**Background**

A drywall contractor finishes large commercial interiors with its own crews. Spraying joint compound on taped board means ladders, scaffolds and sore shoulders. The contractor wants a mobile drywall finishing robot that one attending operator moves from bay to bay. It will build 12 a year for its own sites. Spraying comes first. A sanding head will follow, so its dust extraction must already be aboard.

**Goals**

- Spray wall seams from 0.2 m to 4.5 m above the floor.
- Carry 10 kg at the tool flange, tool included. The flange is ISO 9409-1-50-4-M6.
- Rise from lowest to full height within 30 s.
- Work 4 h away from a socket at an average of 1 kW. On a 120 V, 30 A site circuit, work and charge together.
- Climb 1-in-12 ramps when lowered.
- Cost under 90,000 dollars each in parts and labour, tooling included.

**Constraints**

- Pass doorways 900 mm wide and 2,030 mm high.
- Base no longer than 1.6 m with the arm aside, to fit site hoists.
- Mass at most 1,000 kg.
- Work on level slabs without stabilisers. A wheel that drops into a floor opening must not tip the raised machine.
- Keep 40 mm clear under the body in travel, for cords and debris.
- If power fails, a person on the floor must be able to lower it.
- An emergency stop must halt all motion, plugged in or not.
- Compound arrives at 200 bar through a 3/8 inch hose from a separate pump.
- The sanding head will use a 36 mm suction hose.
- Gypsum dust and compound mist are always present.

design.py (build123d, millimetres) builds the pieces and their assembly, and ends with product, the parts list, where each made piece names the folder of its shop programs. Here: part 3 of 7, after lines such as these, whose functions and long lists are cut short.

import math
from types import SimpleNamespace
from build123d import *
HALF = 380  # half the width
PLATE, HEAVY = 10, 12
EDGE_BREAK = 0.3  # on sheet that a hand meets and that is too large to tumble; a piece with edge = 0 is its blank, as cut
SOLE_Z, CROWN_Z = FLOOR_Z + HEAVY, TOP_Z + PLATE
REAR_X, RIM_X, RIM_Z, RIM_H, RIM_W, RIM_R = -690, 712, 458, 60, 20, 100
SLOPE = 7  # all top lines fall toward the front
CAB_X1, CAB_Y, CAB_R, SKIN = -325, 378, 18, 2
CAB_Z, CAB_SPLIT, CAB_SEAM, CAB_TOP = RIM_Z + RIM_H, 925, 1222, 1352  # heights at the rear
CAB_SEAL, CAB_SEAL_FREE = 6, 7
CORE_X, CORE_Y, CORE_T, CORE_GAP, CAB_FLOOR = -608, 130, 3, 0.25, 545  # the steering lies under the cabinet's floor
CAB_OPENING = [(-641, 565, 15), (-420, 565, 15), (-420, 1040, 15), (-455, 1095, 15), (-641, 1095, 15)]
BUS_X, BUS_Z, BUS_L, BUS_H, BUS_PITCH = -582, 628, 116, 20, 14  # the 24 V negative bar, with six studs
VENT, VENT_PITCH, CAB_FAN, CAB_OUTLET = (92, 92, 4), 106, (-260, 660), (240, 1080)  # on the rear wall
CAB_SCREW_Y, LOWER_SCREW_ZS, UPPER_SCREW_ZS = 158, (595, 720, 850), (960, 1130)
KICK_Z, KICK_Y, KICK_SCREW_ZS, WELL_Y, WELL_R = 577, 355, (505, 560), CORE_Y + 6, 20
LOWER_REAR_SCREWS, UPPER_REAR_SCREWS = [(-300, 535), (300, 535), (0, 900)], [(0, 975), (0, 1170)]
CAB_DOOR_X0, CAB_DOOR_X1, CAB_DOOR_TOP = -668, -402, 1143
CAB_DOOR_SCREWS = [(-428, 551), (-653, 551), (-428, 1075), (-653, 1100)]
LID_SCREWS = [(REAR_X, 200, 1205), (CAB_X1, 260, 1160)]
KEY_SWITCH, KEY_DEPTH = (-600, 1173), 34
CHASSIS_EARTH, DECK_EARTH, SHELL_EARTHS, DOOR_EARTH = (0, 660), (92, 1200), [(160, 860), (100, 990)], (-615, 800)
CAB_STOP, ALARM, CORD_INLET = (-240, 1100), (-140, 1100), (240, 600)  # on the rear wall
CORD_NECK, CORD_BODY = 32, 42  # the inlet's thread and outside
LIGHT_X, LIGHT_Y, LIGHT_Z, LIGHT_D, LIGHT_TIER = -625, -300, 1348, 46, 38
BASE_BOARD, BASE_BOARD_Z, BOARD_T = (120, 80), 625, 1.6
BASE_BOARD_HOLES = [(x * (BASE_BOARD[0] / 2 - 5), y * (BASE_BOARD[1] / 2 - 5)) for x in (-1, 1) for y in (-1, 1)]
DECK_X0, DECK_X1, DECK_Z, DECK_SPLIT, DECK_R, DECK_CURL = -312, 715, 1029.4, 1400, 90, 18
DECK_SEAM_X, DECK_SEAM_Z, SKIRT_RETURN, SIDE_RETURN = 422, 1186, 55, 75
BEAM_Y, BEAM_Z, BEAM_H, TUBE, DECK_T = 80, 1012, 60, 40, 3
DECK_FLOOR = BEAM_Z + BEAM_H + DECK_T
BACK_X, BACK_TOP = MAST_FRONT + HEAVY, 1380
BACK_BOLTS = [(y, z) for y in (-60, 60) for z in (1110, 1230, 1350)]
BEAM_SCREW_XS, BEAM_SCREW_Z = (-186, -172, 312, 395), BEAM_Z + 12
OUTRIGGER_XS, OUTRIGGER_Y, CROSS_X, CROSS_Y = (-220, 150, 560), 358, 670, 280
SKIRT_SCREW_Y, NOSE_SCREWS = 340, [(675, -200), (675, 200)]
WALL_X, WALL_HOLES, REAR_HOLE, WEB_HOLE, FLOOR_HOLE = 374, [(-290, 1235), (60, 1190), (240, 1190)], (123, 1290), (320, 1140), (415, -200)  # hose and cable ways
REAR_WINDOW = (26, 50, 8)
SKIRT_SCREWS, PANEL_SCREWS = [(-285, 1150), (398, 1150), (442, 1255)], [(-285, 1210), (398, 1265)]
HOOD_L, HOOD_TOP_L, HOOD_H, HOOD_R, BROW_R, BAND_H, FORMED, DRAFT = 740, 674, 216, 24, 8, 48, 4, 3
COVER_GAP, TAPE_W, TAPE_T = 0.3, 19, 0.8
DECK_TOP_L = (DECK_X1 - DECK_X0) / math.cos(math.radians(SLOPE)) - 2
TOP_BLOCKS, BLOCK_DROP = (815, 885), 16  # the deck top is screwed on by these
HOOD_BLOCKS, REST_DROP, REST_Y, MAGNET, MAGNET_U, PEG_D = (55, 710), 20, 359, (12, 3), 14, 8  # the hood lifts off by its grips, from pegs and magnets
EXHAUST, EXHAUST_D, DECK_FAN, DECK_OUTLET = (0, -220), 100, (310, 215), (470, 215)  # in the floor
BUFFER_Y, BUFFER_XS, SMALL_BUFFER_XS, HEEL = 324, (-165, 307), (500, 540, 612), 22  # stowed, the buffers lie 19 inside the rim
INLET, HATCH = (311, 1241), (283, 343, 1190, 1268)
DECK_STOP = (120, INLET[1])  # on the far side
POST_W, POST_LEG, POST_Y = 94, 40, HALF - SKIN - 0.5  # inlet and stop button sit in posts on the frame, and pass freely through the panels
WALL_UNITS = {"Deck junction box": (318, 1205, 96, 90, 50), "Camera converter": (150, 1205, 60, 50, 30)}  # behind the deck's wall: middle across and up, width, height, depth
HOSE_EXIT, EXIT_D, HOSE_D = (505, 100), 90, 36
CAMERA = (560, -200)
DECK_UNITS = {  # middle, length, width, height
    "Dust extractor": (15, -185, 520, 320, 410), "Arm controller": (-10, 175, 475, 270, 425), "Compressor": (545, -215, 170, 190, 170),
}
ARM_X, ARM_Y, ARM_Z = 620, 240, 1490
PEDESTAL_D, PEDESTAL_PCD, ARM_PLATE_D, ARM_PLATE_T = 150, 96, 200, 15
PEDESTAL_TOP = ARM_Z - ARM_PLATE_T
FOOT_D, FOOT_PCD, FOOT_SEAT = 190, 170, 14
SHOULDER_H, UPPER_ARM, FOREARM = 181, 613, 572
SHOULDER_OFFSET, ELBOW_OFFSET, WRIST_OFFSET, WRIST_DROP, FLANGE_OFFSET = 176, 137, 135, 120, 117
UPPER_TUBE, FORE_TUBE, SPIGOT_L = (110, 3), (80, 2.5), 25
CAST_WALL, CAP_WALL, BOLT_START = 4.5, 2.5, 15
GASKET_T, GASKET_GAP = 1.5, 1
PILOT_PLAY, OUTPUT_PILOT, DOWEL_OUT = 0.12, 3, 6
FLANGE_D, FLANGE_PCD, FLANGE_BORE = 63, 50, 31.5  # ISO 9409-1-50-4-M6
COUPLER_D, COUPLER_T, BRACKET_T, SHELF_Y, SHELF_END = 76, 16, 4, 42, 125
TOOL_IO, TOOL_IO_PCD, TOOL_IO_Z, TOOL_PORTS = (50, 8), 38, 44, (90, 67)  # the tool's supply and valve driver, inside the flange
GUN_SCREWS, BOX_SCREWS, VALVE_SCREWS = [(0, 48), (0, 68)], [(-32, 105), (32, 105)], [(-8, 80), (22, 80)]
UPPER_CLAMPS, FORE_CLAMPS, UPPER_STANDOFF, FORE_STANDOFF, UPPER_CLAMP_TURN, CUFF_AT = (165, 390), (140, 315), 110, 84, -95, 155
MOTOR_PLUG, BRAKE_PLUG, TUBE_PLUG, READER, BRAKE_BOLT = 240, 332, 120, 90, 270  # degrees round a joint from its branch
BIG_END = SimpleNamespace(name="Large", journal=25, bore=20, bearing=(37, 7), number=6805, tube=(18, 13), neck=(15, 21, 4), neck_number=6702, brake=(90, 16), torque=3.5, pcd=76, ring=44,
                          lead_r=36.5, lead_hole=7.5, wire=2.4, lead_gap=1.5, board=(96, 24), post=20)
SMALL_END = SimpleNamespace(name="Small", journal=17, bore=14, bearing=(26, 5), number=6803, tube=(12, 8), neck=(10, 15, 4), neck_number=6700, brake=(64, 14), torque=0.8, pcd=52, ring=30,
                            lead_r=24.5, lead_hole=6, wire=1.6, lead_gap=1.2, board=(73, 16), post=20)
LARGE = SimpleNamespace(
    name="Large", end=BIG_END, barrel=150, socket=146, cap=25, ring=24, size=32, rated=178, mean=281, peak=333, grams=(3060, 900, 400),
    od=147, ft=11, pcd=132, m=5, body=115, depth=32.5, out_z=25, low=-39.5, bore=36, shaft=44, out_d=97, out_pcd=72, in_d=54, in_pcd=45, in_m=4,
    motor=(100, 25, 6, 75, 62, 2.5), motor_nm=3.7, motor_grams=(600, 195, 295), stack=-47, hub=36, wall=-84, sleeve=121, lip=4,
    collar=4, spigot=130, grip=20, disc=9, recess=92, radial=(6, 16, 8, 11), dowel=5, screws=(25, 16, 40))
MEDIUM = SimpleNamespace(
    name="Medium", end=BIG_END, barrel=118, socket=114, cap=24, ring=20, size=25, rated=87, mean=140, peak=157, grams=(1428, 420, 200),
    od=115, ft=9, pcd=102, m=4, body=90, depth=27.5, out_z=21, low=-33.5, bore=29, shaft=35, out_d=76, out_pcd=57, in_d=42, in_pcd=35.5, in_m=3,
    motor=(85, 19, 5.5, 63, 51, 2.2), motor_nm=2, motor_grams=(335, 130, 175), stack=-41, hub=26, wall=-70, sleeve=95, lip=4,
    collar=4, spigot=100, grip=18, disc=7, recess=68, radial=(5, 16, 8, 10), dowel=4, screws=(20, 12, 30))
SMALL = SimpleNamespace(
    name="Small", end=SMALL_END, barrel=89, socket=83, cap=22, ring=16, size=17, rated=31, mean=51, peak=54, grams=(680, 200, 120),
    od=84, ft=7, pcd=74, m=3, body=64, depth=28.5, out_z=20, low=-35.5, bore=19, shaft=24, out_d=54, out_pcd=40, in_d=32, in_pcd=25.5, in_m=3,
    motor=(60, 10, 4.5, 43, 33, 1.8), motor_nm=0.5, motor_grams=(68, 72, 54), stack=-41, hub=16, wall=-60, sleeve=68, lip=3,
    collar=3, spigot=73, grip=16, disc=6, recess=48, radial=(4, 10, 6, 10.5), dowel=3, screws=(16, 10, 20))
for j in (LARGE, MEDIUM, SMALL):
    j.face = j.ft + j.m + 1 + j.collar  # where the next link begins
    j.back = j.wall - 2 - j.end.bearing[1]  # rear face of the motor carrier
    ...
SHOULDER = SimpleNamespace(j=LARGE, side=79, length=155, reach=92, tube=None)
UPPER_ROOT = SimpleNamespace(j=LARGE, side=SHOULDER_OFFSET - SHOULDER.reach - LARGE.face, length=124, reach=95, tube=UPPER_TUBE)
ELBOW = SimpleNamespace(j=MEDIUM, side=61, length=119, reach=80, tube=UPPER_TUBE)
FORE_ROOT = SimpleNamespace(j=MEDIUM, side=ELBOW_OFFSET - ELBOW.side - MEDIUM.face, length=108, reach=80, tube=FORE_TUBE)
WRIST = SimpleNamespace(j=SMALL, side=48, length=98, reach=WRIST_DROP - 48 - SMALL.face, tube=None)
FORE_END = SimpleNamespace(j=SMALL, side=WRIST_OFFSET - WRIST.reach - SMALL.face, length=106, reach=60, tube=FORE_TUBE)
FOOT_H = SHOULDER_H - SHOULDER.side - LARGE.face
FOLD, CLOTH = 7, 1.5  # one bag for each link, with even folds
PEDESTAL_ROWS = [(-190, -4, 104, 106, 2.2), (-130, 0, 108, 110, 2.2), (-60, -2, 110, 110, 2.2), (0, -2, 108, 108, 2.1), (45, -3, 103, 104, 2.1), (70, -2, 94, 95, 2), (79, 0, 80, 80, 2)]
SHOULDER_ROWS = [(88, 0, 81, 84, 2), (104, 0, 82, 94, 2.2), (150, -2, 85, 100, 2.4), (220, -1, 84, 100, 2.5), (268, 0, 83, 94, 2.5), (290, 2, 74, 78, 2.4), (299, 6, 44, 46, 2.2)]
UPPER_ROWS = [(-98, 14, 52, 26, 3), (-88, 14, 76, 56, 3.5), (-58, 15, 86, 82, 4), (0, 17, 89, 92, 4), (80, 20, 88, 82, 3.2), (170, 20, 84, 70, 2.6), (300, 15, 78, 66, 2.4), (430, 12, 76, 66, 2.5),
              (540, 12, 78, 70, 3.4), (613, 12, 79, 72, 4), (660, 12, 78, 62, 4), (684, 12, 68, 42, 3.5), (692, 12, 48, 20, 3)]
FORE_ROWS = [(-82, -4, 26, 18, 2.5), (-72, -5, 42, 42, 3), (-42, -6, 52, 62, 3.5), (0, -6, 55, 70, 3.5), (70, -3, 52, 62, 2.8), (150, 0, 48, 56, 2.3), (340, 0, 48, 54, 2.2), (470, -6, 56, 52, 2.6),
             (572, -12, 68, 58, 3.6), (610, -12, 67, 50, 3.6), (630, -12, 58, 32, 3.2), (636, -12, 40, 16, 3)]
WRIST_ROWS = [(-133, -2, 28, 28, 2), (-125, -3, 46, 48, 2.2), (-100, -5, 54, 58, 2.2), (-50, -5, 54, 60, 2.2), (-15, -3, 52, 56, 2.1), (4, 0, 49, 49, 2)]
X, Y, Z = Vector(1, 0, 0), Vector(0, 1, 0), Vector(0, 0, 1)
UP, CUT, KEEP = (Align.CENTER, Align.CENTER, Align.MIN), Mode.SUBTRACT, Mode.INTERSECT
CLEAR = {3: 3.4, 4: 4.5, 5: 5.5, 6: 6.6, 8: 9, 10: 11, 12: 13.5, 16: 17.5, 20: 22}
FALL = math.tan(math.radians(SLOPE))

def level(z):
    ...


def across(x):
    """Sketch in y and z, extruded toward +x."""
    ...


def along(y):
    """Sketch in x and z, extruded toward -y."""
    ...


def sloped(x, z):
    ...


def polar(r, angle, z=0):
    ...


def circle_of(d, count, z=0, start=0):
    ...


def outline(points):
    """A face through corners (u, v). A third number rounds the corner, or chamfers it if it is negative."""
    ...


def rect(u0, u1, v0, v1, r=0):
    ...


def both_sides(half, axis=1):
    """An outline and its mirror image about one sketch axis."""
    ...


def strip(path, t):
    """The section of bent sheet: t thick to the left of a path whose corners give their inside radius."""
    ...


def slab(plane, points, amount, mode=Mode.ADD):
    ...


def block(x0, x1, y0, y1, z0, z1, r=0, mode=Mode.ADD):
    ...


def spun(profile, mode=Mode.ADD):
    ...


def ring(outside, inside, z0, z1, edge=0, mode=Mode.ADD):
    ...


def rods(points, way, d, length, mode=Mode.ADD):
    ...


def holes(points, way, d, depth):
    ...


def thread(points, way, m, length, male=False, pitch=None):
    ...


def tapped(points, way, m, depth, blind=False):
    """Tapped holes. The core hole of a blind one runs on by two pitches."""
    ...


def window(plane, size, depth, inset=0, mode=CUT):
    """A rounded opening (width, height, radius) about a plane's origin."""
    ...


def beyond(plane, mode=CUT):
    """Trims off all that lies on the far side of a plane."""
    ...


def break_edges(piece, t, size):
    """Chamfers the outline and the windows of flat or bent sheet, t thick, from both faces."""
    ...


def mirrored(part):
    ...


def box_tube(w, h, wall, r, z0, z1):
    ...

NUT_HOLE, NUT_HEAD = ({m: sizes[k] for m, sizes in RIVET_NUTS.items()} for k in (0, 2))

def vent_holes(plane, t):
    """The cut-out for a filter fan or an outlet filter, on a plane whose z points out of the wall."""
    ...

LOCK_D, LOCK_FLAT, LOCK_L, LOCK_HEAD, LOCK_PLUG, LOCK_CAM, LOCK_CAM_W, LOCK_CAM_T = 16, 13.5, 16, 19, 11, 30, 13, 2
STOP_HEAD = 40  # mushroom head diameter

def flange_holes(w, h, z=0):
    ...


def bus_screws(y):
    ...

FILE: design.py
def cabinet_wrap(bottom, top, t=SKIN, out=0):
    """The cabinet's wall, from one side of the mast round the rear to the other, between two planes."""
    half = [(CAB_X1 + out, WELL_Y), (CAB_X1 + out, CAB_Y + out, CAB_R), (REAR_X - out, CAB_Y + out, CAB_R)]
    slab(level(CROWN_Z), strip(both_sides(half), t), CAB_TOP - CROWN_Z)
    beyond(top)
    beyond(bottom, KEEP)


def on_rear(place):
    return Plane((REAR_X, *place), x_dir=Y, z_dir=-X)


def cabinet_holes(front_zs, rear, door):
    slab(along(HALF), CAB_OPENING, 2 * HALF, CUT)
    holes([(CAB_X1, s * CAB_SCREW_Y, z) for s in (-1, 1) for z in front_zs], -X, CLEAR[5], SKIN)
    holes([(REAR_X, y, z) for y, z in rear], X, CLEAR[5], SKIN)
    for s in (-1, 1):
        holes([(x, s * CAB_Y, z) for x, z in door], Y * -s, NUT_HOLE[4], SKIN)


def make_lower_cabinet_shell(edge=EDGE_BREAK):
    with BuildPart() as shell:
        cabinet_wrap(level(CAB_Z), level(CAB_SPLIT - 0.5))
        cabinet_holes(LOWER_SCREW_ZS, LOWER_REAR_SCREWS, CAB_DOOR_SCREWS[:2])
        block(CAB_X1 - SKIN, CAB_X1, -KICK_Y, KICK_Y, CAB_Z, KICK_Z, mode=CUT)
        holes([(REAR_X, *CORD_INLET)], X, CORD_NECK + 0.5, SKIN)
        vent_holes(on_rear(CAB_FAN), SKIN)
        break_edges(shell, SKIN, edge)
    return shell.part


def make_upper_cabinet_shell(edge=EDGE_BREAK):
    with BuildPart() as shell:
        cabinet_wrap(level(CAB_SPLIT + 0.5), sloped(REAR_X, CAB_SEAM))
        cabinet_holes(UPPER_SCREW_ZS, UPPER_REAR_SCREWS, CAB_DOOR_SCREWS[2:])
        low = CAB_SPLIT + 0.5
        slab(across(CAB_X1), both_sides([(WELL_Y + WELL_R + 1, low - 1), (WELL_Y + WELL_R + 1, low), (WELL_Y, low, WELL_R), (WELL_Y, low + WELL_R + 1)], 0), -SKIN, CUT)
        holes([(x - 3, s * y, z) for x, y, z in LID_SCREWS for s in (-1, 1)], X, CLEAR[4], 6)
        holes([(KEY_SWITCH[0], -CAB_Y, KEY_SWITCH[1])], Y, 16.3, SKIN)
        holes([(REAR_X, *p) for p in (CAB_STOP, ALARM)], X, 22.3, SKIN)
        vent_holes(on_rear(CAB_OUTLET), SKIN)
        break_edges(shell, SKIN, edge)
    return shell.part


def make_kick_panel():
    """Closes the cabinet's front down to the top plate. Drawn on the far side, about x = 0."""
    with BuildPart() as panel:
        slab(across(-SKIN / 2), rect(WELL_Y, KICK_Y - 1, CROWN_Z + 1, KICK_Z - 1, 2), SKIN)
        holes([(-SKIN / 2, CAB_SCREW_Y, z) for z in KICK_SCREW_ZS], X, CLEAR[5], SKIN)
    return panel.part


def make_lid_seal():
    """At its free height; the lids squeeze it by a seventh."""
    with BuildPart() as seal:
        cabinet_wrap(sloped(REAR_X, CAB_SEAM), sloped(REAR_X, CAB_SEAM + CAB_SEAL_FREE), SKIN + 1, 1)
    return seal.part


def make_well_seal():
    """Between the core walls and the lids, round the mast's well; at its free height"""
    with BuildPart() as seal:
        slab(level(CAB_SPLIT), strip(both_sides([(CAB_X1 - 10, -CORE_Y), (CORE_X + CORE_T, -CORE_Y, 3)]), CORE_T), CAB_TOP - CAB_SPLIT)
        beyond(sloped(REAR_X, CAB_SEAM + CAB_SEAL_FREE))
        beyond(sloped(REAR_X, CAB_SEAM), KEEP)
    return seal.part


def make_door_gasket():
    """At its free thickness, about y = 0"""
    with BuildPart() as gasket:
        with BuildSketch(along(0)) as band:
            add(offset(outline(CAB_OPENING), 8, mode=Mode.PRIVATE))
            add(outline(CAB_OPENING), mode=CUT)
        extrude(band.sketch, amount=TAPE_T / 2, both=True)
    return gasket.part


def make_cabinet_door(edge=EDGE_BREAK):
    """Drawn at y = 0 to -SKIN."""
    with BuildPart() as door:
        slab(along(0), [(CAB_DOOR_X0, CAB_Z + 6, 6), (CAB_DOOR_X1, CAB_Z + 6, 28), (CAB_DOOR_X1, CAB_DOOR_TOP - FALL * (CAB_DOOR_X1 - CAB_DOOR_X0), 28), (CAB_DOOR_X0, CAB_DOOR_TOP, 6)], SKIN)
        holes([(x, 0, z) for x, z in CAB_DOOR_SCREWS], -Y, CLEAR[4], SKIN)
        break_edges(door, SKIN, edge)
    return door.part


def lid_body(inset):
    r = CAB_R + SKIN - inset
    with BuildPart() as lid:
        block(REAR_X + inset, CAB_X1 - inset, inset - CAB_Y, CAB_Y - inset, 1100, CAB_TOP + 20, r)
        beyond(sloped(REAR_X, CAB_TOP - inset))
        fillet(lid.faces().sort_by(Axis.Z)[-1].edges(), r - 4)
        block(CORE_X + CORE_T - inset, 0, -CORE_Y - inset, CORE_Y + inset, 1100, CAB_TOP + 20, 6 + inset, CUT)
    return lid.part


def make_far_lid():
    with BuildPart() as lid:
        add(lid_body(0))
        add(lid_body(3), mode=CUT)
        beyond(sloped(REAR_X, CAB_SEAM + CAB_SEAL), KEEP)
        beyond(along(0.3))
        for (x, y, z), way in zip(LID_SCREWS, (1, -1)):  # tongues for the screws
            block(*sorted((x + way * SKIN, x + way * 14)), y - 12, y + 12, z - 9, z + 45)
            holes([(x, y, z)], X * way, 3.2, 14)
    return lid.part


def make_near_lid():
    with BuildPart() as lid:
        add(mirrored(make_far_lid()))
        rods([(LIGHT_X, LIGHT_Y, LIGHT_Z)], -Z, LIGHT_D + 2, 12)
        holes([(LIGHT_X, LIGHT_Y, LIGHT_Z)], -Z, 12.5, 12)
    return lid.part


def make_light_base():
    with BuildPart() as base:
        ring(LIGHT_D, 0, 0, 22, 1)
        ring(12, 0, -22, 0)
        thread([(0, 0, 0)], -Z, 12, 22, male=True)
    return base.part


def make_panel_head(d, h, m, length, pitch=None, bore=0):
    """The outer part of a key switch or an inlet, with its threaded neck toward -z."""
    with BuildPart() as head:
        spun([(bore / 2, -length), (m / 2, -length), (m / 2, 0), (d / 2, 0), (d / 2, h, -min(2, h / 3)), (bore / 2, h)])
        thread([(0, 0, 0)], -Z, m, length, male=True, pitch=pitch)
    return head.part


def make_key_switch():
    with BuildPart() as switch:
        add(make_panel_head(24, 3, LOCK_D, KEY_DEPTH, 1))
        block(-1.15, 1.15, -4, 4, -10, 3, mode=CUT)  # keyway
    return switch.part


def make_panel_back(length, bore=0, d=30, m=22):
    """The part that screws on a neck from behind the panel."""
    with BuildPart() as back:
        ring(d, bore, -length, 0)
        tapped([(0, 0, 0)], -Z, m, 16)
    return back.part


def make_unit(w, h, d):
    """A finned electronics case with two flanges; z = 0 is its back."""
    with BuildPart() as unit:
        block(-w / 2, w / 2, -h / 2 - 15, h / 2 + 15, 0, 3, 3)
        block(-w / 2, w / 2, -h / 2, h / 2, 3, d, 3)
        with Locations((0, 0, d)), GridLocations(16, 1, int(w / 16) - 2, 1):
            Box(8, h, 12, mode=CUT)
        holes(flange_holes(w, h), Z, CLEAR[5], 3)
    return unit.part


def make_bus_bar():
    """z = 0 is the back of its base."""
    with BuildPart() as bar:
        block(-11, 11, -BUS_L / 2, BUS_L / 2, 0, 8, 4)
        block(-8, 8, -3 * BUS_PITCH, 3 * BUS_PITCH, 8, 14)
        rods([(0, (k - 2.5) * BUS_PITCH, 14) for k in range(6)], Z, 8, BUS_H - 14)
        holes([(0, z - BUS_Z, 0) for _, _, z in bus_screws(0)], Z, CLEAR[4], 8)
    return bar.part


def make_base_board():
    with BuildPart() as board:
        block(-BASE_BOARD[0] / 2, BASE_BOARD[0] / 2, -BASE_BOARD[1] / 2, BASE_BOARD[1] / 2, 0, BOARD_T)
        holes([(x, y, 0) for x, y in BASE_BOARD_HOLES], Z, 3.2, BOARD_T)
    return board.part


# ================================================================ deck
ROOF = sloped(DECK_X0, DECK_SPLIT)  # hood and deck top stand on this plane
LEAN = math.tan(math.radians(DRAFT))


def on_roof(x, y):
    """The place in the deck top's own frame that lies at x, y of the machine."""
    return (x - DECK_X0 - BAND_H * math.sin(math.radians(SLOPE))) / math.cos(math.radians(SLOPE)), y


def block_screws(places, y):
    return [ROOF.from_local_coords((u, y, -BLOCK_DROP)) for u in places]

def deck_unit_screws(name):
    x, y, l, w, _ = DECK_UNITS[name]
    return [(x + u * (l / 2 + 10), y + v * (w / 4 - 8), DECK_FLOOR) for u in (-1, 1) for v in (-1, 1)]


def under_deck(place):
    return Plane((*place, DECK_FLOOR - DECK_T), x_dir=X, z_dir=-Z)


def make_deck_back():
    with BuildPart() as plate:
        slab(across(BACK_X), rect(-BEAM_Y - TUBE / 2 - 4, BEAM_Y + TUBE / 2 + 4, BEAM_Z - 4, BACK_TOP), PLATE)
        holes([(BACK_X, y, z) for y, z in BACK_BOLTS], X, CLEAR[10], PLATE)
        tapped([(BACK_X + PLATE, *DECK_EARTH)], -X, 5, PLATE)
    return plate.part


def make_deck_beam():
    with BuildPart() as beam:
        box_tube(TUBE, BEAM_H, 3, 4, BACK_X + PLATE, CROSS_X - TUBE / 2)
        holes([(-TUBE / 2, BEAM_SCREW_Z - BEAM_Z - BEAM_H / 2, x) for x in BEAM_SCREW_XS], X, NUT_HOLE[4], 3)
    return beam.part


def make_outrigger():
    """z runs outward from the middle of the deck; -y is its underside."""
    with BuildPart() as tube:
        box_tube(TUBE, TUBE, 3, 4, BEAM_Y + TUBE / 2, OUTRIGGER_Y)
        holes([(0, -TUBE / 2, z) for z in (SKIRT_SCREW_Y, -CAMERA[1] - 32, -CAMERA[1] + 32)], Y, NUT_HOLE[5], 3)
    return tube.part


def make_cross_tube():
    with BuildPart() as tube:
        box_tube(TUBE, TUBE, 3, 4, -CROSS_Y, CROSS_Y)
        holes([(CROSS_X - x, -TUBE / 2, y) for x, y in NOSE_SCREWS], Y, NUT_HOLE[5], 3)
    return tube.part


def make_deck_floor(edge=EDGE_BREAK):
    y = HALF - 8
    with BuildPart() as plate:
        slab(level(DECK_FLOOR - DECK_T), both_sides([(BACK_X + PLATE, -y), (DECK_X1 - 8, -y, DECK_R - 8)]), DECK_T)
        holes([(*FLOOR_HOLE, DECK_FLOOR)], -Z, 16, DECK_T)
        holes([p for name in DECK_UNITS for p in deck_unit_screws(name)], -Z, NUT_HOLE[6], DECK_T)
        holes([(*EXHAUST, DECK_FLOOR)], -Z, EXHAUST_D + 4, DECK_T)
        for place in (DECK_FAN, DECK_OUTLET):
            vent_holes(under_deck(place), DECK_T)
        break_edges(plate, DECK_T, edge)
    return plate.part


def make_deck_web():
    """Ties the floor to the back plate."""
    with BuildPart() as web:
        slab(along(DECK_T / 2), [(BACK_X + PLATE, DECK_FLOOR), (WALL_X, DECK_FLOOR), (WALL_X, 1200), (BACK_X + PLATE, BACK_TOP - 5)], DECK_T)
        holes([(WEB_HOLE[0], DECK_T / 2, WEB_HOLE[1])], -Y, 40, DECK_T)
    return web.part


def make_far_rear_wall(edge=EDGE_BREAK):
    x, y = BACK_X + PLATE - DECK_T, HALF - SKIN - NUT_HEAD[4]
    with BuildPart() as wall:
        slab(level(1055), strip([(-238, y), (x, y, 3), (x, BEAM_Y + TUBE / 2 + 4)], DECK_T), BACK_TOP + 8 - 1055)
        holes([(p[0], y, p[1]) for p in (SKIRT_SCREWS[0], PANEL_SCREWS[0])], -Y, NUT_HOLE[4], DECK_T)
        window(Plane((x, *REAR_HOLE), x_dir=Y, z_dir=X), REAR_WINDOW, DECK_T)
        break_edges(wall, DECK_T, edge)
    return wall.part


def make_near_rear_wall(edge=EDGE_BREAK):
    return mirrored(make_far_rear_wall(edge))


def make_deck_wall():
    y = HALF - SKIN - NUT_HEAD[4]
    with BuildPart() as wall:
        slab(level(DECK_FLOOR), strip(both_sides([(458, y), (WALL_X, y, 3)]), DECK_T), 1298 - DECK_FLOOR)
        block(WALL_X - 5, WALL_X + 10, -HALF, HALF, 1275, DECK_SPLIT, mode=CUT)  # the dust hose and the air pass over it
        for s in (-1, 1):
            holes([(x, s * y, z) for x, z in SKIRT_SCREWS[1:] + PANEL_SCREWS[1:]], Y * -s, NUT_HOLE[4], DECK_T)
        holes([(WALL_X, *p) for p in WALL_HOLES], X, 50, DECK_T)
        holes([(WALL_X, v + a, z + b) for v, z, w, h, _ in WALL_UNITS.values() for a, b, _ in flange_holes(w, h)], X, NUT_HOLE[5], DECK_T)
    return wall.part


def make_panel_post():
    """A channel on the deck's floor. Drawn on the near side, about its hole, where one leg lies against the wall; on the far side the other leg stands over an outrigger"""
    x = WALL_X - INLET[0]
    with BuildPart() as post:
        slab(level(DECK_FLOOR), strip([(x - POST_W, POST_LEG - POST_Y), (x - POST_W, -POST_Y, 3), (x, -POST_Y, 3), (x, POST_LEG - POST_Y)], DECK_T), INLET[1] + 27 - DECK_FLOOR)
        holes([(0, -POST_Y, INLET[1])], Y, 22.5, DECK_T)  # IEC 60947-5-1 panel hole, 22.3 +0.4
    return post.part


def make_pedestal():
    with BuildPart() as tube:
        ring(PEDESTAL_D, PEDESTAL_D - 8, DECK_FLOOR, PEDESTAL_TOP - HEAVY)
        holes([(0, 0, WALL_HOLES[2][1])], -X, 25, PEDESTAL_D)
    return tube.part


def make_pedestal_cap():
    with BuildPart() as cap:
        ring(PEDESTAL_D - 4, 50, PEDESTAL_TOP - HEAVY, PEDESTAL_TOP)
        tapped(circle_of(PEDESTAL_PCD, 8, PEDESTAL_TOP), -Z, 8, HEAVY)
    return cap.part


def make_deck_unit(name):
    x, y, l, w, h = DECK_UNITS[name]
    top = DECK_FLOOR + h
    with BuildPart() as unit:
        block(x - l / 2, x + l / 2, y - w / 2, y + w / 2, DECK_FLOOR, top, 4 if name == "Arm controller" else 30)
        if name != "Arm controller":
            chamfer(unit.edges().group_by(Axis.Z)[-1], 20)
        block(x - l / 2 - 18, x + l / 2 + 18, y - w / 2 + 30, y + w / 2 - 30, DECK_FLOOR, DECK_FLOOR + 4, 4)
        if name == "Dust extractor":  # blows its filtered air out under the deck
            rods([(*EXHAUST, DECK_FLOOR)], -Z, EXHAUST_D, 12)
            holes([(*EXHAUST, DECK_FLOOR - 12)], Z, EXHAUST_D - 6, 40)
        else:
            with Locations((x + l / 2, y, top - 60)), GridLocations(1, 14, 1, int(w / 28)):
                Box(8, 6, 50, mode=CUT)  # air slots
        holes(deck_unit_screws(name), Z, CLEAR[6], 4)
    return unit.part


def make_deck_camera():
    x, y = CAMERA
    z = DECK_FLOOR - DECK_T - TUBE - NUT_HEAD[5]
    with BuildPart() as camera:
        block(x - 20, x + 20, y - 42, y + 42, z - 3, z, 3)
        slab(along(y + 22), [(x - 50, z), (x - 46, z - 46, 4), (x + 46, z - 46, 4), (x + 50, z)], 44)
        holes([(x, y + s * 32, z) for s in (-1, 1)], -Z, CLEAR[5], 3)
    return camera.part


def make_far_skirt(edge=EDGE_BREAK):
    end = DECK_X1 - DECK_R - 0.3
    with BuildPart() as skirt:
        slab(across(DECK_X0), strip([(HALF - SIDE_RETURN, DECK_Z), (HALF, DECK_Z, DECK_CURL), (HALF, DECK_SPLIT)], SKIN), end - DECK_X0)
        slab(along(HALF), [(DECK_X0, DECK_SEAM_Z - 1), (DECK_SEAM_X + 1, DECK_SEAM_Z - 1, 24), (DECK_SEAM_X + 1, 1500), (DECK_X0, 1500)], 5, CUT)
        beyond(ROOF.offset(-COVER_GAP))
        x, z = DECK_X0, DECK_Z + HEEL  # the rounded corner clears the rim's horn
        slab(along(HALF), [(x - 1, DECK_Z - 1), (x + HEEL, DECK_Z - 1), (x + HEEL, z), (x, z, HEEL - 2), (x, z + HEEL), (x - 1, z + HEEL)], SIDE_RETURN + 1, CUT)
        holes([(x, SKIRT_SCREW_Y, DECK_Z) for x in OUTRIGGER_XS], Z, CLEAR[5], SKIN)
        holes([(x, HALF, z) for x, z in SKIRT_SCREWS] + block_screws(TOP_BLOCKS, HALF), -Y, CLEAR[4], SKIN)
        break_edges(skirt, SKIN, edge)
    return skirt.part


def make_near_skirt(edge=EDGE_BREAK):
    return mirrored(make_far_skirt(edge))


def make_front_skirt(edge=EDGE_BREAK):
    y = HALF - DECK_R - 0.3
    with BuildPart() as skirt:
        slab(along(y), strip([(DECK_X1 - SKIRT_RETURN, DECK_Z), (DECK_X1, DECK_Z, DECK_CURL), (DECK_X1, DECK_SPLIT - FALL * (DECK_X1 - DECK_X0))], SKIN), 2 * y)
        holes([(x, v, DECK_Z) for x, v in NOSE_SCREWS], Z, CLEAR[5], SKIN)
        break_edges(skirt, SKIN, edge)
    return skirt.part


def make_far_skirt_corner():
    """Its two laps are bonded behind the side and front skirts."""
    x, y, r, lap = DECK_X1 - DECK_R, HALF - DECK_R, DECK_R, 22
    with BuildPart() as corner:
        section = strip([(r - SKIRT_RETURN, DECK_Z), (r, DECK_Z, DECK_CURL), (r, DECK_SPLIT)], SKIN)
        revolve(Plane((x, y, 0), x_dir=X, z_dir=-Y) * outline(section), Axis((x, y, 0), Z), 90)
        slab(level(DECK_FLOOR + 8), strip([(DECK_X1 - SKIN, y - lap), (DECK_X1 - SKIN, HALF - SKIN, r - SKIN - 2.5), (x - lap, HALF - SKIN)], 2.5), 170)
        beyond(ROOF.offset(-COVER_GAP))
    return corner.part


def make_near_skirt_corner():
    return mirrored(make_far_skirt_corner())


def side_panel():
    """Drawn at y = 0 to -SKIN."""
    slab(along(0), [(DECK_X0, DECK_SEAM_Z + 1), (DECK_SEAM_X - 1, DECK_SEAM_Z + 1, 22), (DECK_SEAM_X - 1, DECK_SPLIT), (DECK_X0, DECK_SPLIT)], SKIN)
    beyond(ROOF.offset(-COVER_GAP))
    holes([(x, 0, z) for x, z in PANEL_SCREWS], -Y, CLEAR[4], SKIN)


def make_near_side_panel(edge=EDGE_BREAK):
    with BuildPart() as panel:
        side_panel()
        holes([(INLET[0], 0, INLET[1])], -Y, 32, SKIN)
        break_edges(panel, SKIN, edge)
    return panel.part


def make_far_side_panel(edge=EDGE_BREAK):
    with BuildPart() as panel:
        side_panel()
        holes([(DECK_STOP[0], 0, DECK_STOP[1])], -Y, STOP_HEAD + 2, SKIN)
        break_edges(panel, SKIN, edge)
    return panel.part


def make_hatch():
    with BuildPart() as hatch:
        slab(along(-HALF), rect(*HATCH, 6), SKIN)
        holes([(INLET[0], -HALF, INLET[1])], -Y, 32, SKIN)
    return hatch.part


def drafted(inset, height, below):
    """The cross-section of a formed cover; its sides lean in by the draft."""
    return both_sides([(HALF - inset + LEAN * below, -below), (HALF - inset - LEAN * (height - inset), height - inset)], 0)


def hood_body(inset, below=0):
    """In the roof's frame."""
    step = (HOOD_L - HOOD_TOP_L) / (HOOD_H - BAND_H)
    out = inset * math.hypot(1, step)
    with BuildPart() as body:
        slab(across(-10), drafted(inset, HOOD_H, below), HOOD_L + 20)
        slab(along(HALF + 10), [(inset - LEAN * below, -below), (HOOD_L - inset + LEAN * (below + BAND_H), -below), (HOOD_L - inset, BAND_H - (out - inset) / step),
                                (HOOD_TOP_L - out + step * inset, HOOD_H - inset), (inset + LEAN * (HOOD_H - inset), HOOD_H - inset)], 2 * HALF + 20, KEEP)
        fillet([e for e in body.edges() if 1 < e.center().Z < HOOD_H - 10 and e.center().X < 20], HOOD_R + 4 - inset)
        fillet([e for e in body.edges().group_by(Axis.Z)[-1] if e.center().X < HOOD_TOP_L / 2 + 30], HOOD_R - inset)
        front = body.faces().filter_by(lambda f: f.geom_type == GeomType.PLANE and f.normal_at().X > 0.5)
        fillet([e for f in front for e in f.edges() if e.center().Z > BAND_H + 5 or abs(e.center().Y) > 100], BROW_R - inset)
    return body.part


def make_hood():
    with BuildPart() as hood:
        add(hood_body(0))
        add(hood_body(FORMED, 1), mode=CUT)
    return hood.part


BROW = Plane((HOOD_L, 0, BAND_H), x_dir=Y, z_dir=(HOOD_H - BAND_H, 0, HOOD_L - HOOD_TOP_L))  # the hood's sloping front


def fascia_outline(inset):
    top = math.hypot(HOOD_H - BAND_H, HOOD_L - HOOD_TOP_L) - 9
    return both_sides([(HALF - 10 - inset, 3 + inset, 3), (HALF - 14 - inset, top - inset, 16)], 0)


def make_hood_fascia():
    with BuildPart() as pane:
        slab(level(0), fascia_outline(0), 2)
    return pane.part


def make_fascia_tape():
    with BuildPart() as tape:
        slab(level(0), fascia_outline(3), TAPE_T)
        slab(level(0), fascia_outline(3 + TAPE_W), TAPE_T, CUT)
    return tape.part


def make_hood_grip():
    """On the hood's side; z points out of it."""
    with BuildPart() as grip:
        slab(along(6), both_sides([(72, 0), (66, 7, 3)], 0), 12)
    return grip.part


def deck_top_body(inset, below=0):
    """In the roof's frame; the rear end is open."""
    def plan(z):
        out = -inset - LEAN * z
        return level(z) * outline(both_sides([(HOOD_L - 60, -HALF - out), (DECK_TOP_L + out, -HALF - out, DECK_R + out)]))
    with BuildPart() as body:
        loft([plan(-below), plan(BAND_H - inset)], ruled=True)
        fillet([e for e in body.edges().group_by(Axis.Z)[-1] if e.center().X > HOOD_L], BROW_R - inset)
    return body.part


def make_deck_top():
    with BuildPart() as top:
        add(deck_top_body(0))
        add(deck_top_body(FORMED, 1), mode=CUT)
        beyond(across(HOOD_L + 3), KEEP)
        holes([(*on_roof(ARM_X, ARM_Y), BAND_H)], -Z, PEDESTAL_D + 8, FORMED)
        holes([(*on_roof(*HOSE_EXIT), BAND_H)], -Z, EXIT_D, FORMED)
    return top.part


def make_cover_block():
    """Bonded in the deck top, with a tongue behind the panel below. Drawn on the far side, in the roof's frame."""
    with BuildPart() as piece:
        slab(across(-14), [(HALF - SKIN, -BLOCK_DROP - 8), (HALF - SKIN, -0.5), (HALF - FORMED, -0.5), (HALF - FORMED, 0), (HALF - FORMED - LEAN * 32, 32), (HALF - 9, 32), (HALF - 14, 0), (HALF - 14, -BLOCK_DROP - 8)], 28)
        holes([(0, HALF, -BLOCK_DROP)], -Y, 3.2, 14)
    return piece.part


def make_hood_block():
    """Bonded in the hood, with a peg between two magnets. Drawn on the far side, in the roof's frame."""
    inner, wall = REST_Y - 11, HALF - FORMED
    with BuildPart() as piece:
        slab(across(-23), [(inner, -REST_DROP), (wall - 6, -REST_DROP), (wall - 2.5, -6), (wall - 2.5, 0), (wall, 0), (wall - LEAN * 30, 30), (HALF - 9, 30), (inner, -10)], 46)
        with Locations((0, REST_Y, -REST_DROP - 10)):
            Cone(PEG_D / 2 - 2, PEG_D / 2, 4, align=UP)
        rods([(0, REST_Y, -REST_DROP)], -Z, PEG_D, 6)
        holes([(s * MAGNET_U, REST_Y, -REST_DROP) for s in (-1, 1)], Z, MAGNET[0] + 0.3, MAGNET[1])
    return piece.part


def make_hood_rest():
    """Welded to a wall's flange. Drawn on the far side, in the roof's frame."""
    with BuildPart() as rest:
        block(-23, 23, REST_Y - 11, HALF - SKIN - NUT_HEAD[4] - DECK_T, -REST_DROP - DECK_T, -REST_DROP)
        holes([(0, REST_Y, -REST_DROP)], -Z, PEG_D + 2, DECK_T)
    return rest.part


# ================================================================ arm joints
def radial_screws(j):
    """Directions of the screws round an output flange."""
    count = j.radial[2]
    return circle_of(2, count, 0, 180 / count)


def link_dowels(j, z=0):
    """Two dowels between an output flange and the next link carry the torque and keep the joint's zero"""
    return circle_of((j.socket + j.spigot) / 2, 2, z)


def socket_holes(j, mouth):
    """The seat for an output flange, on a plane whose z points out of the socket."""
    holes([mouth.origin], -mouth.z_dir, j.spigot, j.grip + 1)
    holes([mouth.from_local_coords(p) for p in link_dowels(j)], -mouth.z_dir, j.dowel + 0.03, DOWEL_OUT + 2)
    for n in radial_screws(j):
        way = mouth.x_dir * n.X + mouth.y_dir * n.Y
        holes([mouth.origin - mouth.z_dir * j.radial[3] + way * (j.spigot / 2 - 1)], way, CLEAR[j.radial[0]], (j.socket - j.spigot) / 2 + 2)


def branch_mouth(h):
    return Plane((h.reach, 0, -h.side), x_dir=Z, z_dir=X)


def tube_screws():
    return circle_of(2, 4, 0, 45)


def branch_sizes(h):
    """Outside and cored diameter of a housing's branch, and how far it stands out."""
    if h.tube:
        return h.tube[0], h.tube[0] - 2 * h.tube[1] - 11, h.reach + SPIGOT_L
    return h.j.socket, h.j.spigot - 5, h.reach


def housing_profiles(h, stock=0):
    """Outside and inside of the barrel as radius and height, with the stock that the casting carries."""
    j, end = h.j, -h.length - stock
    if h is FORE_ROOT:
        r, bore = j.socket / 2, j.spigot / 2 - 2.5
        return [(0, stock), (r, stock), (r, -h.length, 26), (0, -h.length - 3)], [(0, stock), (bore, stock), (bore, -26), (r - CAST_WALL, -32, 3), (r - CAST_WALL, CAST_WALL - h.length, 22), (0, CAST_WALL - h.length - 3)]
    r, bore, top = j.barrel / 2, j.sleeve / 2 - stock, stock - j.lip
    return [(0, top), (r, top), (r, end), (0, end)], [(0, top), (bore, top), (bore, 8 * stock / (r - CAST_WALL - j.sleeve / 2) - j.ring), (r - CAST_WALL, -j.ring - 8, 3), (r - CAST_WALL, end), (0, end)]


def make_housing(h):
    j = h.j
    outside, inside = housing_profiles(h)
    d, core, reach = branch_sizes(h)
    with BuildPart() as housing:
        spun(outside)
        rods([(0, 0, -h.side)], X, d, h.reach)
        if h.tube:
            r = d / 2 - h.tube[1] - 0.1
            revolve(level(-h.side) * outline([(0, 0), (reach, 0), (reach, r, -1), (0, r)]), Axis((0, 0, -h.side), X))
        spun(inside, CUT)
        holes([(0, 0, -h.side)], X, core, reach)
        if h is FORE_ROOT:
            socket_holes(j, Plane.XY)
        else:
            tapped(circle_of(j.pcd, 12, -j.lip, BOLT_START), -Z, j.m, j.screws[0] - j.ft - j.lip + 1, blind=True)
        if h.tube:
            for n in tube_screws():
                way = Z * n.X + Y * n.Y
                tapped([Vector(h.reach + SPIGOT_L / 2, 0, -h.side) + way * (d / 2 - h.tube[1] - 0.1)], -way, 5, 6.5)
        else:
            socket_holes(j, branch_mouth(h))
    return housing.part


def make_shoulder_housing():
    return make_housing(SHOULDER)


def make_upper_arm_housing():
    return make_housing(UPPER_ROOT)


def make_elbow_housing():
    return make_housing(ELBOW)


def make_forearm_root():
    return make_housing(FORE_ROOT)


def make_forearm_housing():
    return make_housing(FORE_END)


def make_wrist_housing():
    return make_housing(WRIST)


def make_arm_tube(tube, z0, z1):
    d, wall = tube
    with BuildPart() as part:
        ring(d, d - 2 * wall, z0, z1)
        for n in tube_screws():
            holes([n * (d / 2) + Z * z for z in (z0 + SPIGOT_L / 2, z1 - SPIGOT_L / 2)], -n, CLEAR[5], wall + 1)
    return part.part


def make_upper_arm_tube():
    return make_arm_tube(UPPER_TUBE, UPPER_ROOT.reach, UPPER_ARM - ELBOW.reach)


def make_forearm_tube():
    return make_arm_tube(FORE_TUBE, FORE_ROOT.reach, FOREARM - FORE_END.reach)


def make_reducer_housing(j):
    with BuildPart() as case:
        r, inner, front = j.body / 2, j.shaft / 2 + 0.1, j.out_z - OUTPUT_PILOT - 1
        spun([(inner, -j.depth), (r, -j.depth, -0.8), (r, 0), (j.od / 2, 0), (j.od / 2, j.ft), (r, j.ft), (r, front, -0.8), (j.out_d / 2 + 0.1, front), (j.out_d / 2 + 0.1, 2), (inner, 2)])
        holes(circle_of(j.pcd, 12, 0, BOLT_START), Z, j.m + 0.5, j.ft)
    return case.part


def make_reducer_output(j):
    with BuildPart() as disc:
        ring(j.out_d, j.shaft + 0.9, 2.1, j.out_z, 0.5)
        tapped(circle_of(j.out_pcd, 12, j.out_z), -Z, j.m, 1.5 * j.m)
    return disc.part


def make_reducer_input(j):
    with BuildPart() as shaft:
        spun([(j.bore / 2, j.low), (j.in_d / 2, j.low), (j.in_d / 2, -j.depth - 0.1), (j.shaft / 2, -j.depth - 0.1), (j.shaft / 2, j.out_z + 1, -0.5), (j.bore / 2, j.out_z + 1)])
        tapped(circle_of(j.in_pcd, 6, j.low), Z, j.in_m, 4.5)
    return shaft.part


def make_stator(j):
    od, stack, _, gap, _, _ = j.motor
    with BuildPart() as stator:
        ring(od, gap, j.stack - stack, j.stack)
    return stator.part


def make_windings(j):
    od, stack, overhang, gap, _, rim = j.motor
    with BuildPart() as coils:
        ring(od - 2 * rim - 1, gap + 1, j.stack, j.stack + overhang, 1)
        ring(od - 2 * rim - 1, gap + 1, j.stack - stack - overhang, j.stack - stack, 1)
    return coils.part


def make_rotor(j):
    _, stack, _, gap, bore, _ = j.motor
    with BuildPart() as rotor:
        ring(gap - 1.2, bore, j.stack - stack, j.stack)
    return rotor.part


def make_motor_carrier(j):
    od, stack, _, _, _, rim = j.motor
    e, seat = j.end, j.stack - stack
    r, front = min(j.sleeve, od + 8) / 2 - 0.03, j.sleeve / 2 - 0.03
    waist = [(front, -j.depth - 6), (r, -j.depth - 12)] if r < front - 1 else []
    with BuildPart() as carrier:
        spun([(j.body / 2 + 0.01, 0, -0.5), (j.od / 2, 0), (j.od / 2, -j.lip), (front, -j.lip), *waist, (r, j.back, -0.5), (e.bearing[0] / 2, j.back, -0.3), (e.bearing[0] / 2, j.wall - 2), (e.bearing[0] / 2 - 1.5, j.wall - 2),
              (e.bearing[0] / 2 - 1.5, j.wall), (od / 2 - rim, j.wall), (od / 2 - rim, seat), (od / 2 + 0.03, seat), (od / 2 + 0.03, -j.depth - 1, -0.5), (j.body / 2 + 0.01, -j.depth - 1)])
        holes(circle_of(j.pcd, 12, 0, BOLT_START), -Z, CLEAR[j.m], j.lip)
        holes([polar(e.lead_r, MOTOR_PLUG, j.back)], Z, e.lead_hole, j.wall - j.back)
        tapped(circle_of(e.pcd, 3, j.back, BRAKE_BOLT), Z, 3, j.wall - j.back)
    return carrier.part


def make_rotor_shaft(j):
    e, seat, hub_end = j.end, j.motor[4] / 2 - 0.02, j.low - j.hub
    collar, nest = max(seat + 2, j.in_d / 2 + 2), e.neck[1] / 2 - 0.01
    with BuildPart() as shaft:
        spun([(j.in_d / 2 + 0.01, j.low + 3, -0.3), (collar, j.low + 3, -0.3), (collar, j.stack), (seat, j.stack), (seat, hub_end, -0.5), (e.journal / 2 + 1, hub_end), (e.journal / 2 + 1, j.wall - 2), (e.journal / 2, j.wall - 2),
              (e.journal / 2, j.shaft_end, -0.3), (nest, j.shaft_end, -0.3), (nest, j.shaft_end + e.neck[2]), (e.bore / 2, j.shaft_end + e.neck[2]), (e.bore / 2, j.low), (j.in_d / 2 + 0.01, j.low)])
        holes(circle_of(j.in_pcd, 6, j.low), -Z, CLEAR[j.in_m], j.hub)
    return shaft.part


def make_brake_body(e):
    """z = 0 lies on the carrier, and the brake hangs below it."""
    d, h = e.brake
    with BuildPart() as brake:
        spun([(e.bearing[0] / 2 - 1.5, 0), (d / 2, 0), (d / 2, -h, -0.5), (e.journal / 2 + 3, -h), (e.journal / 2 + 3, -5.1), (e.lead_r - 4, -5.1), (e.lead_r - 4, -2.9), (e.bearing[0] / 2 - 1.5, -2.9)])
        holes(circle_of(e.pcd, 3, 0, BRAKE_BOLT), -Z, CLEAR[3], h)
        holes([polar(e.lead_r, MOTOR_PLUG)], -Z, e.lead_hole, h)
        tapped(circle_of(e.pcd, 3, -h, 60), Z, 3, 7)
        tapped(reader_screws(e, -h), Z, 3, 7)
    return brake.part


def make_brake_disc(e):
    with BuildPart() as disc:
        r = e.journal / 2
        spun([(r - 0.03, 0), (r + 1.5, 0), (r + 1.5, -3), (e.lead_r - 4.5, -3), (e.lead_r - 4.5, -5), (r + 2.5, -5), (r + 2.5, -e.brake[1]), (r - 0.03, -e.brake[1])])
    return disc.part


def reader_screws(e, z):
    return [(x, e.ring / 2 + 6, z) for x in (-4.5, 4.5)]


def make_encoder_ring(e, bore):
    with BuildPart() as part:
        ring(e.ring, bore, -6, 0, 0.3)
    return part.part


def make_encoder_reader(e):
    """Reads both rings; z = 0 is the back of the brake."""
    y = e.ring / 2 + 0.3
    with BuildPart() as reader:
        block(-8, 8, y, y + 10, -4, 0, 1)
        block(-6, 6, y, y + 2.5, -14.5, -4)
        holes(reader_screws(e, 0), -Z, CLEAR[3], 4)
    return reader.part


def drive_plugs(e):
    """The sockets, which lie flat on the face of the drive board that the cap uncovers: the middle of the pins, the way of the mouth, and the length once plugged"""
    large, rim = e is BIG_END, e.board[0] / 2
    inward, signals = -polar(1, TUBE_PLUG), 33 if large else 25
    plugs = {"motor": (polar(16 if large else 11, MOTOR_PLUG), polar(1, MOTOR_PLUG), 21), "brake": (polar(signals, BRAKE_PLUG), polar(1, BRAKE_PLUG), 7), "encoder": (polar(signals, READER), polar(1, READER), 7),
             "tube": (inward * ((8 if large else 5.5) - rim), inward, 21 if large else 18), "branch": (X * (16 if large else 13), X, 21 if large else 18)}
    if large:
        plugs.update({"tube CAN": (inward * -22 + Z.cross(inward) * 12, inward, 7), "branch CAN": (X * 30 + Y * 12, X, 7)})
    return plugs


def make_drive_board(e):
    with BuildPart() as board:
        ring(*e.board, 0, BOARD_T)
        holes(circle_of(e.pcd, 3, 0, 60), Z, 3.2, BOARD_T)
        if e is SMALL_END:
            holes([pins + way * 5.8 for name, (pins, way, _) in drive_plugs(e).items() if name in ("tube", "branch")], Z, 3, BOARD_T)  # the pegs of the Micro-Fit sockets
    return board.part


def make_output_flange(j):
    top, r, seat, rim = j.face + j.grip, (j.spigot - PILOT_PLAY) / 2, j.end.tube[0] / 2 + 0.02, j.out_z - OUTPUT_PILOT
    with BuildPart() as flange:
        spun([(j.body / 2 + 1, j.face - j.collar), (j.socket / 2, j.face - j.collar, -0.3), (j.socket / 2, j.face), (r, j.face), (r, top, -0.8), (j.recess / 2, top, -0.5), (j.recess / 2, j.out_z + j.disc),
              (seat, j.out_z + j.disc, -0.5), (seat, j.out_z + 2), (j.shaft / 2 + 1.5, j.out_z + 2), (j.shaft / 2 + 1.5, j.out_z), (j.out_d / 2 + 0.02, j.out_z), (j.out_d / 2 + 0.02, rim, -0.5), (j.body / 2 + 1, rim)])
        holes(circle_of(j.out_pcd, 12, j.out_z), Z, CLEAR[j.m], j.disc)
        holes(link_dowels(j, j.face), -Z, j.dowel, j.collar)
        for n in radial_screws(j):
            tapped([n * r + Z * (j.face + j.radial[3])], -n, j.radial[0], j.radial[1] - (j.socket - j.spigot) / 2 + 1.5, blind=True)
    return flange.part


def make_cable_tube(j):
    """Its neck runs in a bearing in the rotor shaft, right beside the output's encoder ring."""
    (d, bore), neck, shoulder, end = j.end.tube, j.end.neck[0] / 2 - 0.005, j.shaft_end + j.end.neck[2] + 1, j.brake_back - 14.5
    with BuildPart() as tube:
        spun([(bore / 2, end), (neck, end, -0.3), (neck, shoulder), (d / 2, shoulder, -0.5), (d / 2, j.out_z + j.disc, -0.3), (bore / 2, j.out_z + j.disc)])
    return tube.part


def make_joint_seal(j):
    """Stretched by 2% over the reducer's flange."""
    with BuildPart() as seal:
        spun([(0.49 * j.od, -j.lip), (j.barrel / 2 + 1.5, -j.lip), (j.barrel / 2 + 1.5, j.face - 0.5, -0.8), (j.od / 2, j.face - 0.5), (j.od / 2, j.ft), (0.49 * j.od, j.ft)])
    return seal.part


def cap_gap(h):
    """From the back of the board to the inside of the cap."""
    return h.length + h.j.cap - CAP_WALL + h.j.board_z - BOARD_T


def make_joint_cap(j):
    """z = 0 lies on the end of the housing. Three tabs centre it, and the leads pass between them."""
    r, edge, boss = j.barrel / 2, 0.6 * j.cap, cap_gap({"Large": SHOULDER, "Medium": ELBOW, "Small": WRIST}[j.name]) % 1 + 1
    mouth = r - CAST_WALL
    with BuildPart() as cap:
        spun([(0, -j.cap), (r, -j.cap, edge), (r, -GASKET_GAP), (mouth, -GASKET_GAP), (mouth, -3), (r - CAP_WALL, -5), (r - CAP_WALL, CAP_WALL - j.cap, edge - CAP_WALL), (0, CAP_WALL - j.cap)])
        tab = outline([(mouth + 1, -3.5), (mouth + 1, -1.5), (mouth - 0.5, -1.5), (mouth - 0.5, 3, -0.5), (mouth - 2.5, 3), (mouth - 2.5, -3.5)])
        for angle in (60, 180, 300):
            revolve(Plane.XZ.rotated((0, 0, angle - 8)) * tab, Axis.Z, 16)
        rods(circle_of(j.end.pcd, 3, 1 - j.cap, 60), Z, 10, CAP_WALL + boss - 1)
        holes(circle_of(j.end.pcd, 3, -j.cap, 60), Z, CLEAR[3], 6)
        holes(circle_of(j.end.pcd, 3, -j.cap, 60), Z, 6.5, 1.5)
    return cap.part


def make_cap_gasket(j):
    """At its free thickness; the cap squeezes it by a third."""
    with BuildPart() as gasket:
        ring(j.barrel, j.barrel - 2 * CAST_WALL, -GASKET_T, 0)
    return gasket.part


def make_arm_plate():
    with BuildPart() as plate:
        ring(ARM_PLATE_D, 50, -ARM_PLATE_T, 0, 1)
        holes(circle_of(PEDESTAL_PCD, 8), -Z, CLEAR[8], ARM_PLATE_T)
        tapped(circle_of(FOOT_PCD, 4, 0, 45), -Z, 8, ARM_PLATE_T)
        holes(circle_of(FOOT_PCD, 2, 0, 90), -Z, 8, ARM_PLATE_T)
    return plate.part


def make_arm_foot():
    j = LARGE
    with BuildPart() as foot:
        spun([(60, 0, -1), (FOOT_D / 2, 0, -1), (FOOT_D / 2, 22), (j.socket / 2, FOOT_H - 20), (j.socket / 2, FOOT_H), (60, FOOT_H)])
        socket_holes(j, level(FOOT_H))
        holes(circle_of(FOOT_PCD, 4, 0, 45), Z, CLEAR[8], FOOT_SEAT)
        holes(circle_of(FOOT_PCD + 8, 4, FOOT_SEAT, 45), Z, 26, FOOT_H)
        holes(circle_of(FOOT_PCD, 2, 0, 90), Z, 8.03, 10)
    return foot.part


# ================================================================ tool, hose holders and sleeve
def make_force_sensor():
    """In the last joint's frame; its face is the tool flange."""
    j, top = SMALL, FLANGE_OFFSET - WRIST.side
    with BuildPart() as sensor:
        spun([(0, j.face), (j.socket / 2, j.face), (j.socket / 2, top - 8, -3), (FLANGE_D / 2, top - 8), (FLANGE_D / 2, top, -0.5), (0, top)])
        socket_holes(j, Plane((0, 0, j.face), x_dir=X, z_dir=-Z))
        with BuildSketch(level(j.face)), Locations(link_dowels(j)[1]):
            SlotCenterToCenter(0.6, j.dowel + 0.03)  # the second dowel lies in a slot
        extrude(amount=DOWEL_OUT + 2, mode=CUT)
        holes([(0, 0, j.face)], Z, 56, TOOL_IO_Z - j.face)
        tapped(circle_of(TOOL_IO_PCD, 2, TOOL_IO_Z), Z, 3, 6)
        for angle in TOOL_PORTS:
            holes([(0, 0, TOOL_IO_Z - TOOL_IO[1] / 2)], polar(1, angle), 6, j.socket)
        holes([(0, 0, top)], -Z, FLANGE_BORE, 6)
        holes([(FLANGE_PCD / 2, 0, top)], -Z, 6, 7)
        tapped(circle_of(FLANGE_PCD, 4, top, 45), -Z, 6, 11)
    return sensor.part


def make_tool_module():
    """Potted; in the last joint's frame"""
    with BuildPart() as module:
        ring(TOOL_IO[0], 0, TOOL_IO_Z - TOOL_IO[1], TOOL_IO_Z, 0.5)
        holes(circle_of(TOOL_IO_PCD, 2, TOOL_IO_Z), -Z, CLEAR[3], TOOL_IO[1])
    return module.part


def make_tool_coupler():
    """z = 0 is the tool flange, and y points down."""
    with BuildPart() as coupler:
        spun([(0, -4), (FLANGE_BORE / 2 - 0.02, -4, -0.5), (FLANGE_BORE / 2 - 0.02, 0), (COUPLER_D / 2, 0, -1), (COUPLER_D / 2, COUPLER_T, -1), (0, COUPLER_T)])
        holes(circle_of(FLANGE_PCD, 4, 0, 45), Z, CLEAR[6], COUPLER_T)
        holes([(FLANGE_PCD / 2, 0, 0)], Z, 6.03, 8)
        tapped([(0, -COUPLER_D / 2, COUPLER_T / 2)], Y, 8, 13, blind=True)
    return coupler.part


def make_tool_bracket():
    with BuildPart() as bracket:
        slab(across(-42), strip([(-34, COUPLER_T), (SHELF_Y + BRACKET_T, COUPLER_T, 5), (SHELF_Y + BRACKET_T, SHELF_END)], BRACKET_T), 84)
        holes(circle_of(FLANGE_PCD, 4, COUPLER_T, 45), Z, CLEAR[6], BRACKET_T)
        holes([(x, SHELF_Y, z) for x, z in GUN_SCREWS + BOX_SCREWS], Y, CLEAR[5], BRACKET_T)
    return bracket.part


def make_spray_gun():
    with BuildPart() as gun:
        block(-22, 22, -18, SHELF_Y, 34, 100, 4)
        spun([(0, 100), (17, 100), (17, 124, -2), (11.11, 124), (11.11, 138), (0, 138)])
        rods([(0, -18, 80)], -Y, 18, 22)  # compound inlet
        holes([(0, -40, 80)], Y, 5, 42)
        holes([(0, 0, 78)], Z, 4, 60)
        thread([(0, 0, 124)], Z, 22.22, 14, male=True, pitch=1.814)  # 7/8-14
        tapped([(x, SHELF_Y, z) for x, z in GUN_SCREWS], -Y, 5, 10)
        tapped([(22, y, z) for y, z in VALVE_SCREWS], -X, 4, 8)
    return gun.part

def make_tip_guard():
    with BuildPart() as guard:
        ring(30, 22.22, 124, 138)
        ring(26, 1, 138, 150)
        for s in (-1, 1):
            slab(along(9), [(s * 8, 148), (s * 13, 144), (s * 30, 176), (s * 26, 178)], 18)
        thread([(0, 0, 124)], Z, 22.22, 14, pitch=1.814)
    return guard.part


def make_gun_valve():
    with BuildPart() as valve:
        slab(across(22), rect(-18, 32, 60, 100, 3), 26)
        holes([(22, y, z) for y, z in VALVE_SCREWS], X, CLEAR[4], 26)
    return valve.part


def make_tool_sensor():
    y = SHELF_Y + BRACKET_T
    with BuildPart() as box:
        block(-42, 42, y, y + 48, 82, SHELF_END + 4, 4)
        holes([(x, y + 24, SHELF_END + 4) for x in (-24, 0, 24)], -Z, 14, 2)
        rods([(-25, y + 28, 82)], -Z, 14, 16)  # supply
        rods([(-42, y + 24, 105)], -X, 14, 8)  # Ethernet
        tapped([(x, y, z) for x, z in BOX_SCREWS], Y, 5, 10)
    return box.part


def make_coupler_handle():
    with BuildPart() as handle:
        spun([(0, -12), (4, -12), (4, 0), (7, 0), (7, 22), (12, 26), (12, 62, 4), (0, 62)])
        thread([(0, 0, 0)], -Z, 8, 12, male=True)
    return handle.part


def make_hose_holder(tube, standoff):
    """A band round the arm's tube, a post along +x and a ring for the hose."""
    with BuildPart() as holder:
        ring(tube + 3, tube, -9, 9)
        block(tube / 2 + 1, standoff - 20, -7, 7, -7, 7, 2)
        rods([(standoff, 0, -9)], Z, HOSE_D + 9, 18)
        holes([(standoff, 0, -9)], Z, HOSE_D + 0.5, 18)
    return holder.part


def make_holder_knob():
    """On the side of the hose ring; z points away from it."""
    with BuildPart() as knob:
        ring(9, 0, 0, 16)
        ring(38, 0, 16, 28, 2)
        holes(circle_of(44, 6, 16), Z, 13, 12)
    return knob.part


def make_hose_cuff():
    """Ends the dust hose; the sander's own hose is pushed on its spigot."""
    with BuildPart() as cuff:
        spun([(HOSE_D / 2 + 0.25, 0), (22, 0), (25, 10), (25, 60), (23, 64), (23, 105, -2), (HOSE_D / 2 + 0.25, 105), (HOSE_D / 2 + 0.25, 205, -1), (15, 205), (15, 40), (HOSE_D / 2 + 0.25, 40)])
    return cuff.part


def even(rows, step=22):
    """Rows at even steps, on curves that pass through the given ones and never overshoot them."""
    spans = [math.hypot(b[0] - a[0], max(abs(b[2] - a[2]), abs(b[3] - a[3]))) for a, b in zip(rows, rows[1:])]
    rates = [[(v - u) / h for u, v in zip(a, b)] for a, b, h in zip(rows, rows[1:], spans)]
    slopes = [rates[0], *([2 * p * q / (p + q) if p * q > 0 else 0 for p, q in zip(a, b)] for a, b in zip(rates, rates[1:])), rates[-1]]
    out, count = [], max(round(sum(spans) / step), 14)
    for i in range(count):
        s, k = i * sum(spans) / (count - 1), 0
        while k < len(spans) - 1 and s > spans[k]:
            s, k = s - spans[k], k + 1
        t, h = s / spans[k], spans[k]
        out.append([(1 + 2 * t) * (1 - t) ** 2 * a + t * (1 - t) ** 2 * h * p + t * t * (3 - 2 * t) * b + t * t * (t - 1) * h * q for a, b, p, q in zip(rows[k], rows[k + 1], slopes[k], slopes[k + 1])])
    return out


def drape(rows, inset):
    """A bag of cloth along z, with folds that wind round it."""
    z0, z1, sections = rows[0][0], rows[-1][0], []
    for z, x, a, b, n in even(rows):
        depth, points = FOLD * min(1, (z - z0) / 25, (z1 - z) / 25), []
        for k in range(36):
            t = 2 * math.pi * k / 36
            fold = (2 + math.sin(7 * t + z / 30) + math.sin(4 * t - z / 19)) / 4
            r = (abs(math.cos(t) / a) ** n + abs(math.sin(t) / b) ** n) ** (-1 / n) + depth * fold - inset
            points.append((x + r * math.cos(t), r * math.sin(t), z + inset * (z0 + z1 - 2 * z) / (z1 - z0)))
        sections.append(Wire([Edge.make_spline(points, periodic=True, parameters=list(range(37)))]))
    return Solid.make_loft(sections)


def sleeve(rows, *cuffs):
    """A bag with a cuff toward each joint: (height, way, bore, reach)."""
    add(drape(rows, 0))
    for z, way, bore, reach in cuffs:
        rods([(0, 0, z)], way, bore + 2 * CLOTH, reach - 0.5)
    add(drape(rows, CLOTH), mode=CUT)
    for z, way, bore, reach in cuffs:
        holes([(0, 0, z)], way, bore, reach + 5)


def make_pedestal_sleeve():
    with BuildPart() as cloth:
        sleeve(PEDESTAL_ROWS)
        holes([(0, 0, 60)], Z, LARGE.socket - 1, 40)
        beyond(sloped(DECK_X0 - ARM_X, DECK_SPLIT + BAND_H + 2 - ARM_Z), KEEP)
    return cloth.part


def make_shoulder_sleeve():
    with BuildPart() as cloth:
        sleeve(SHOULDER_ROWS, (FOOT_H + 30, -Z, LARGE.barrel + 2, 30), (SHOULDER_H, X, LARGE.socket + 9, SHOULDER.reach))
    return cloth.part


def make_upper_arm_sleeve():
    with BuildPart() as cloth:
        sleeve(UPPER_ROWS, (0, -X, LARGE.barrel + 2, UPPER_ROOT.side + LARGE.face), (UPPER_ARM, -X, MEDIUM.barrel + 2, ELBOW.side + MEDIUM.face))
        holes([(0, 0, z) for z in UPPER_CLAMPS], polar(1, UPPER_CLAMP_TURN), 24, 130)
    return cloth.part


def make_forearm_sleeve():
    with BuildPart() as cloth:
        sleeve(FORE_ROWS, (0, X, MEDIUM.socket + 8, FORE_ROOT.side), (FOREARM, X, SMALL.barrel + 2, FORE_END.side + SMALL.face))
        holes([(0, 0, z) for z in FORE_CLAMPS], -X, 24, 130)
    return cloth.part


def make_wrist_sleeve():
    with BuildPart() as cloth:
        sleeve(WRIST_ROWS, (-10, Z, SMALL.barrel + 2, 10 + SMALL.face), (-WRIST.side, X, SMALL.socket + 6, WRIST.reach))
    return cloth.part


# ================================================================ parts list and places
pieces, shapes, places, bodies, joins = {}, {}, {}, {"base": []}, []
STEEL, SHEET_STEEL, SHAFT_STEEL, ALLOY, SHEET_ALLOY = "mild steel S235", "steel DC01", "structural steel S355", "aluminium 6061-T6", "aluminium 5052-H32"
BLACK, CHARCOAL, WHITE, ORANGE = "#17171a paint", "#2e3037 paint", "#f1f1f3 paint", "#f07a28 plastic"
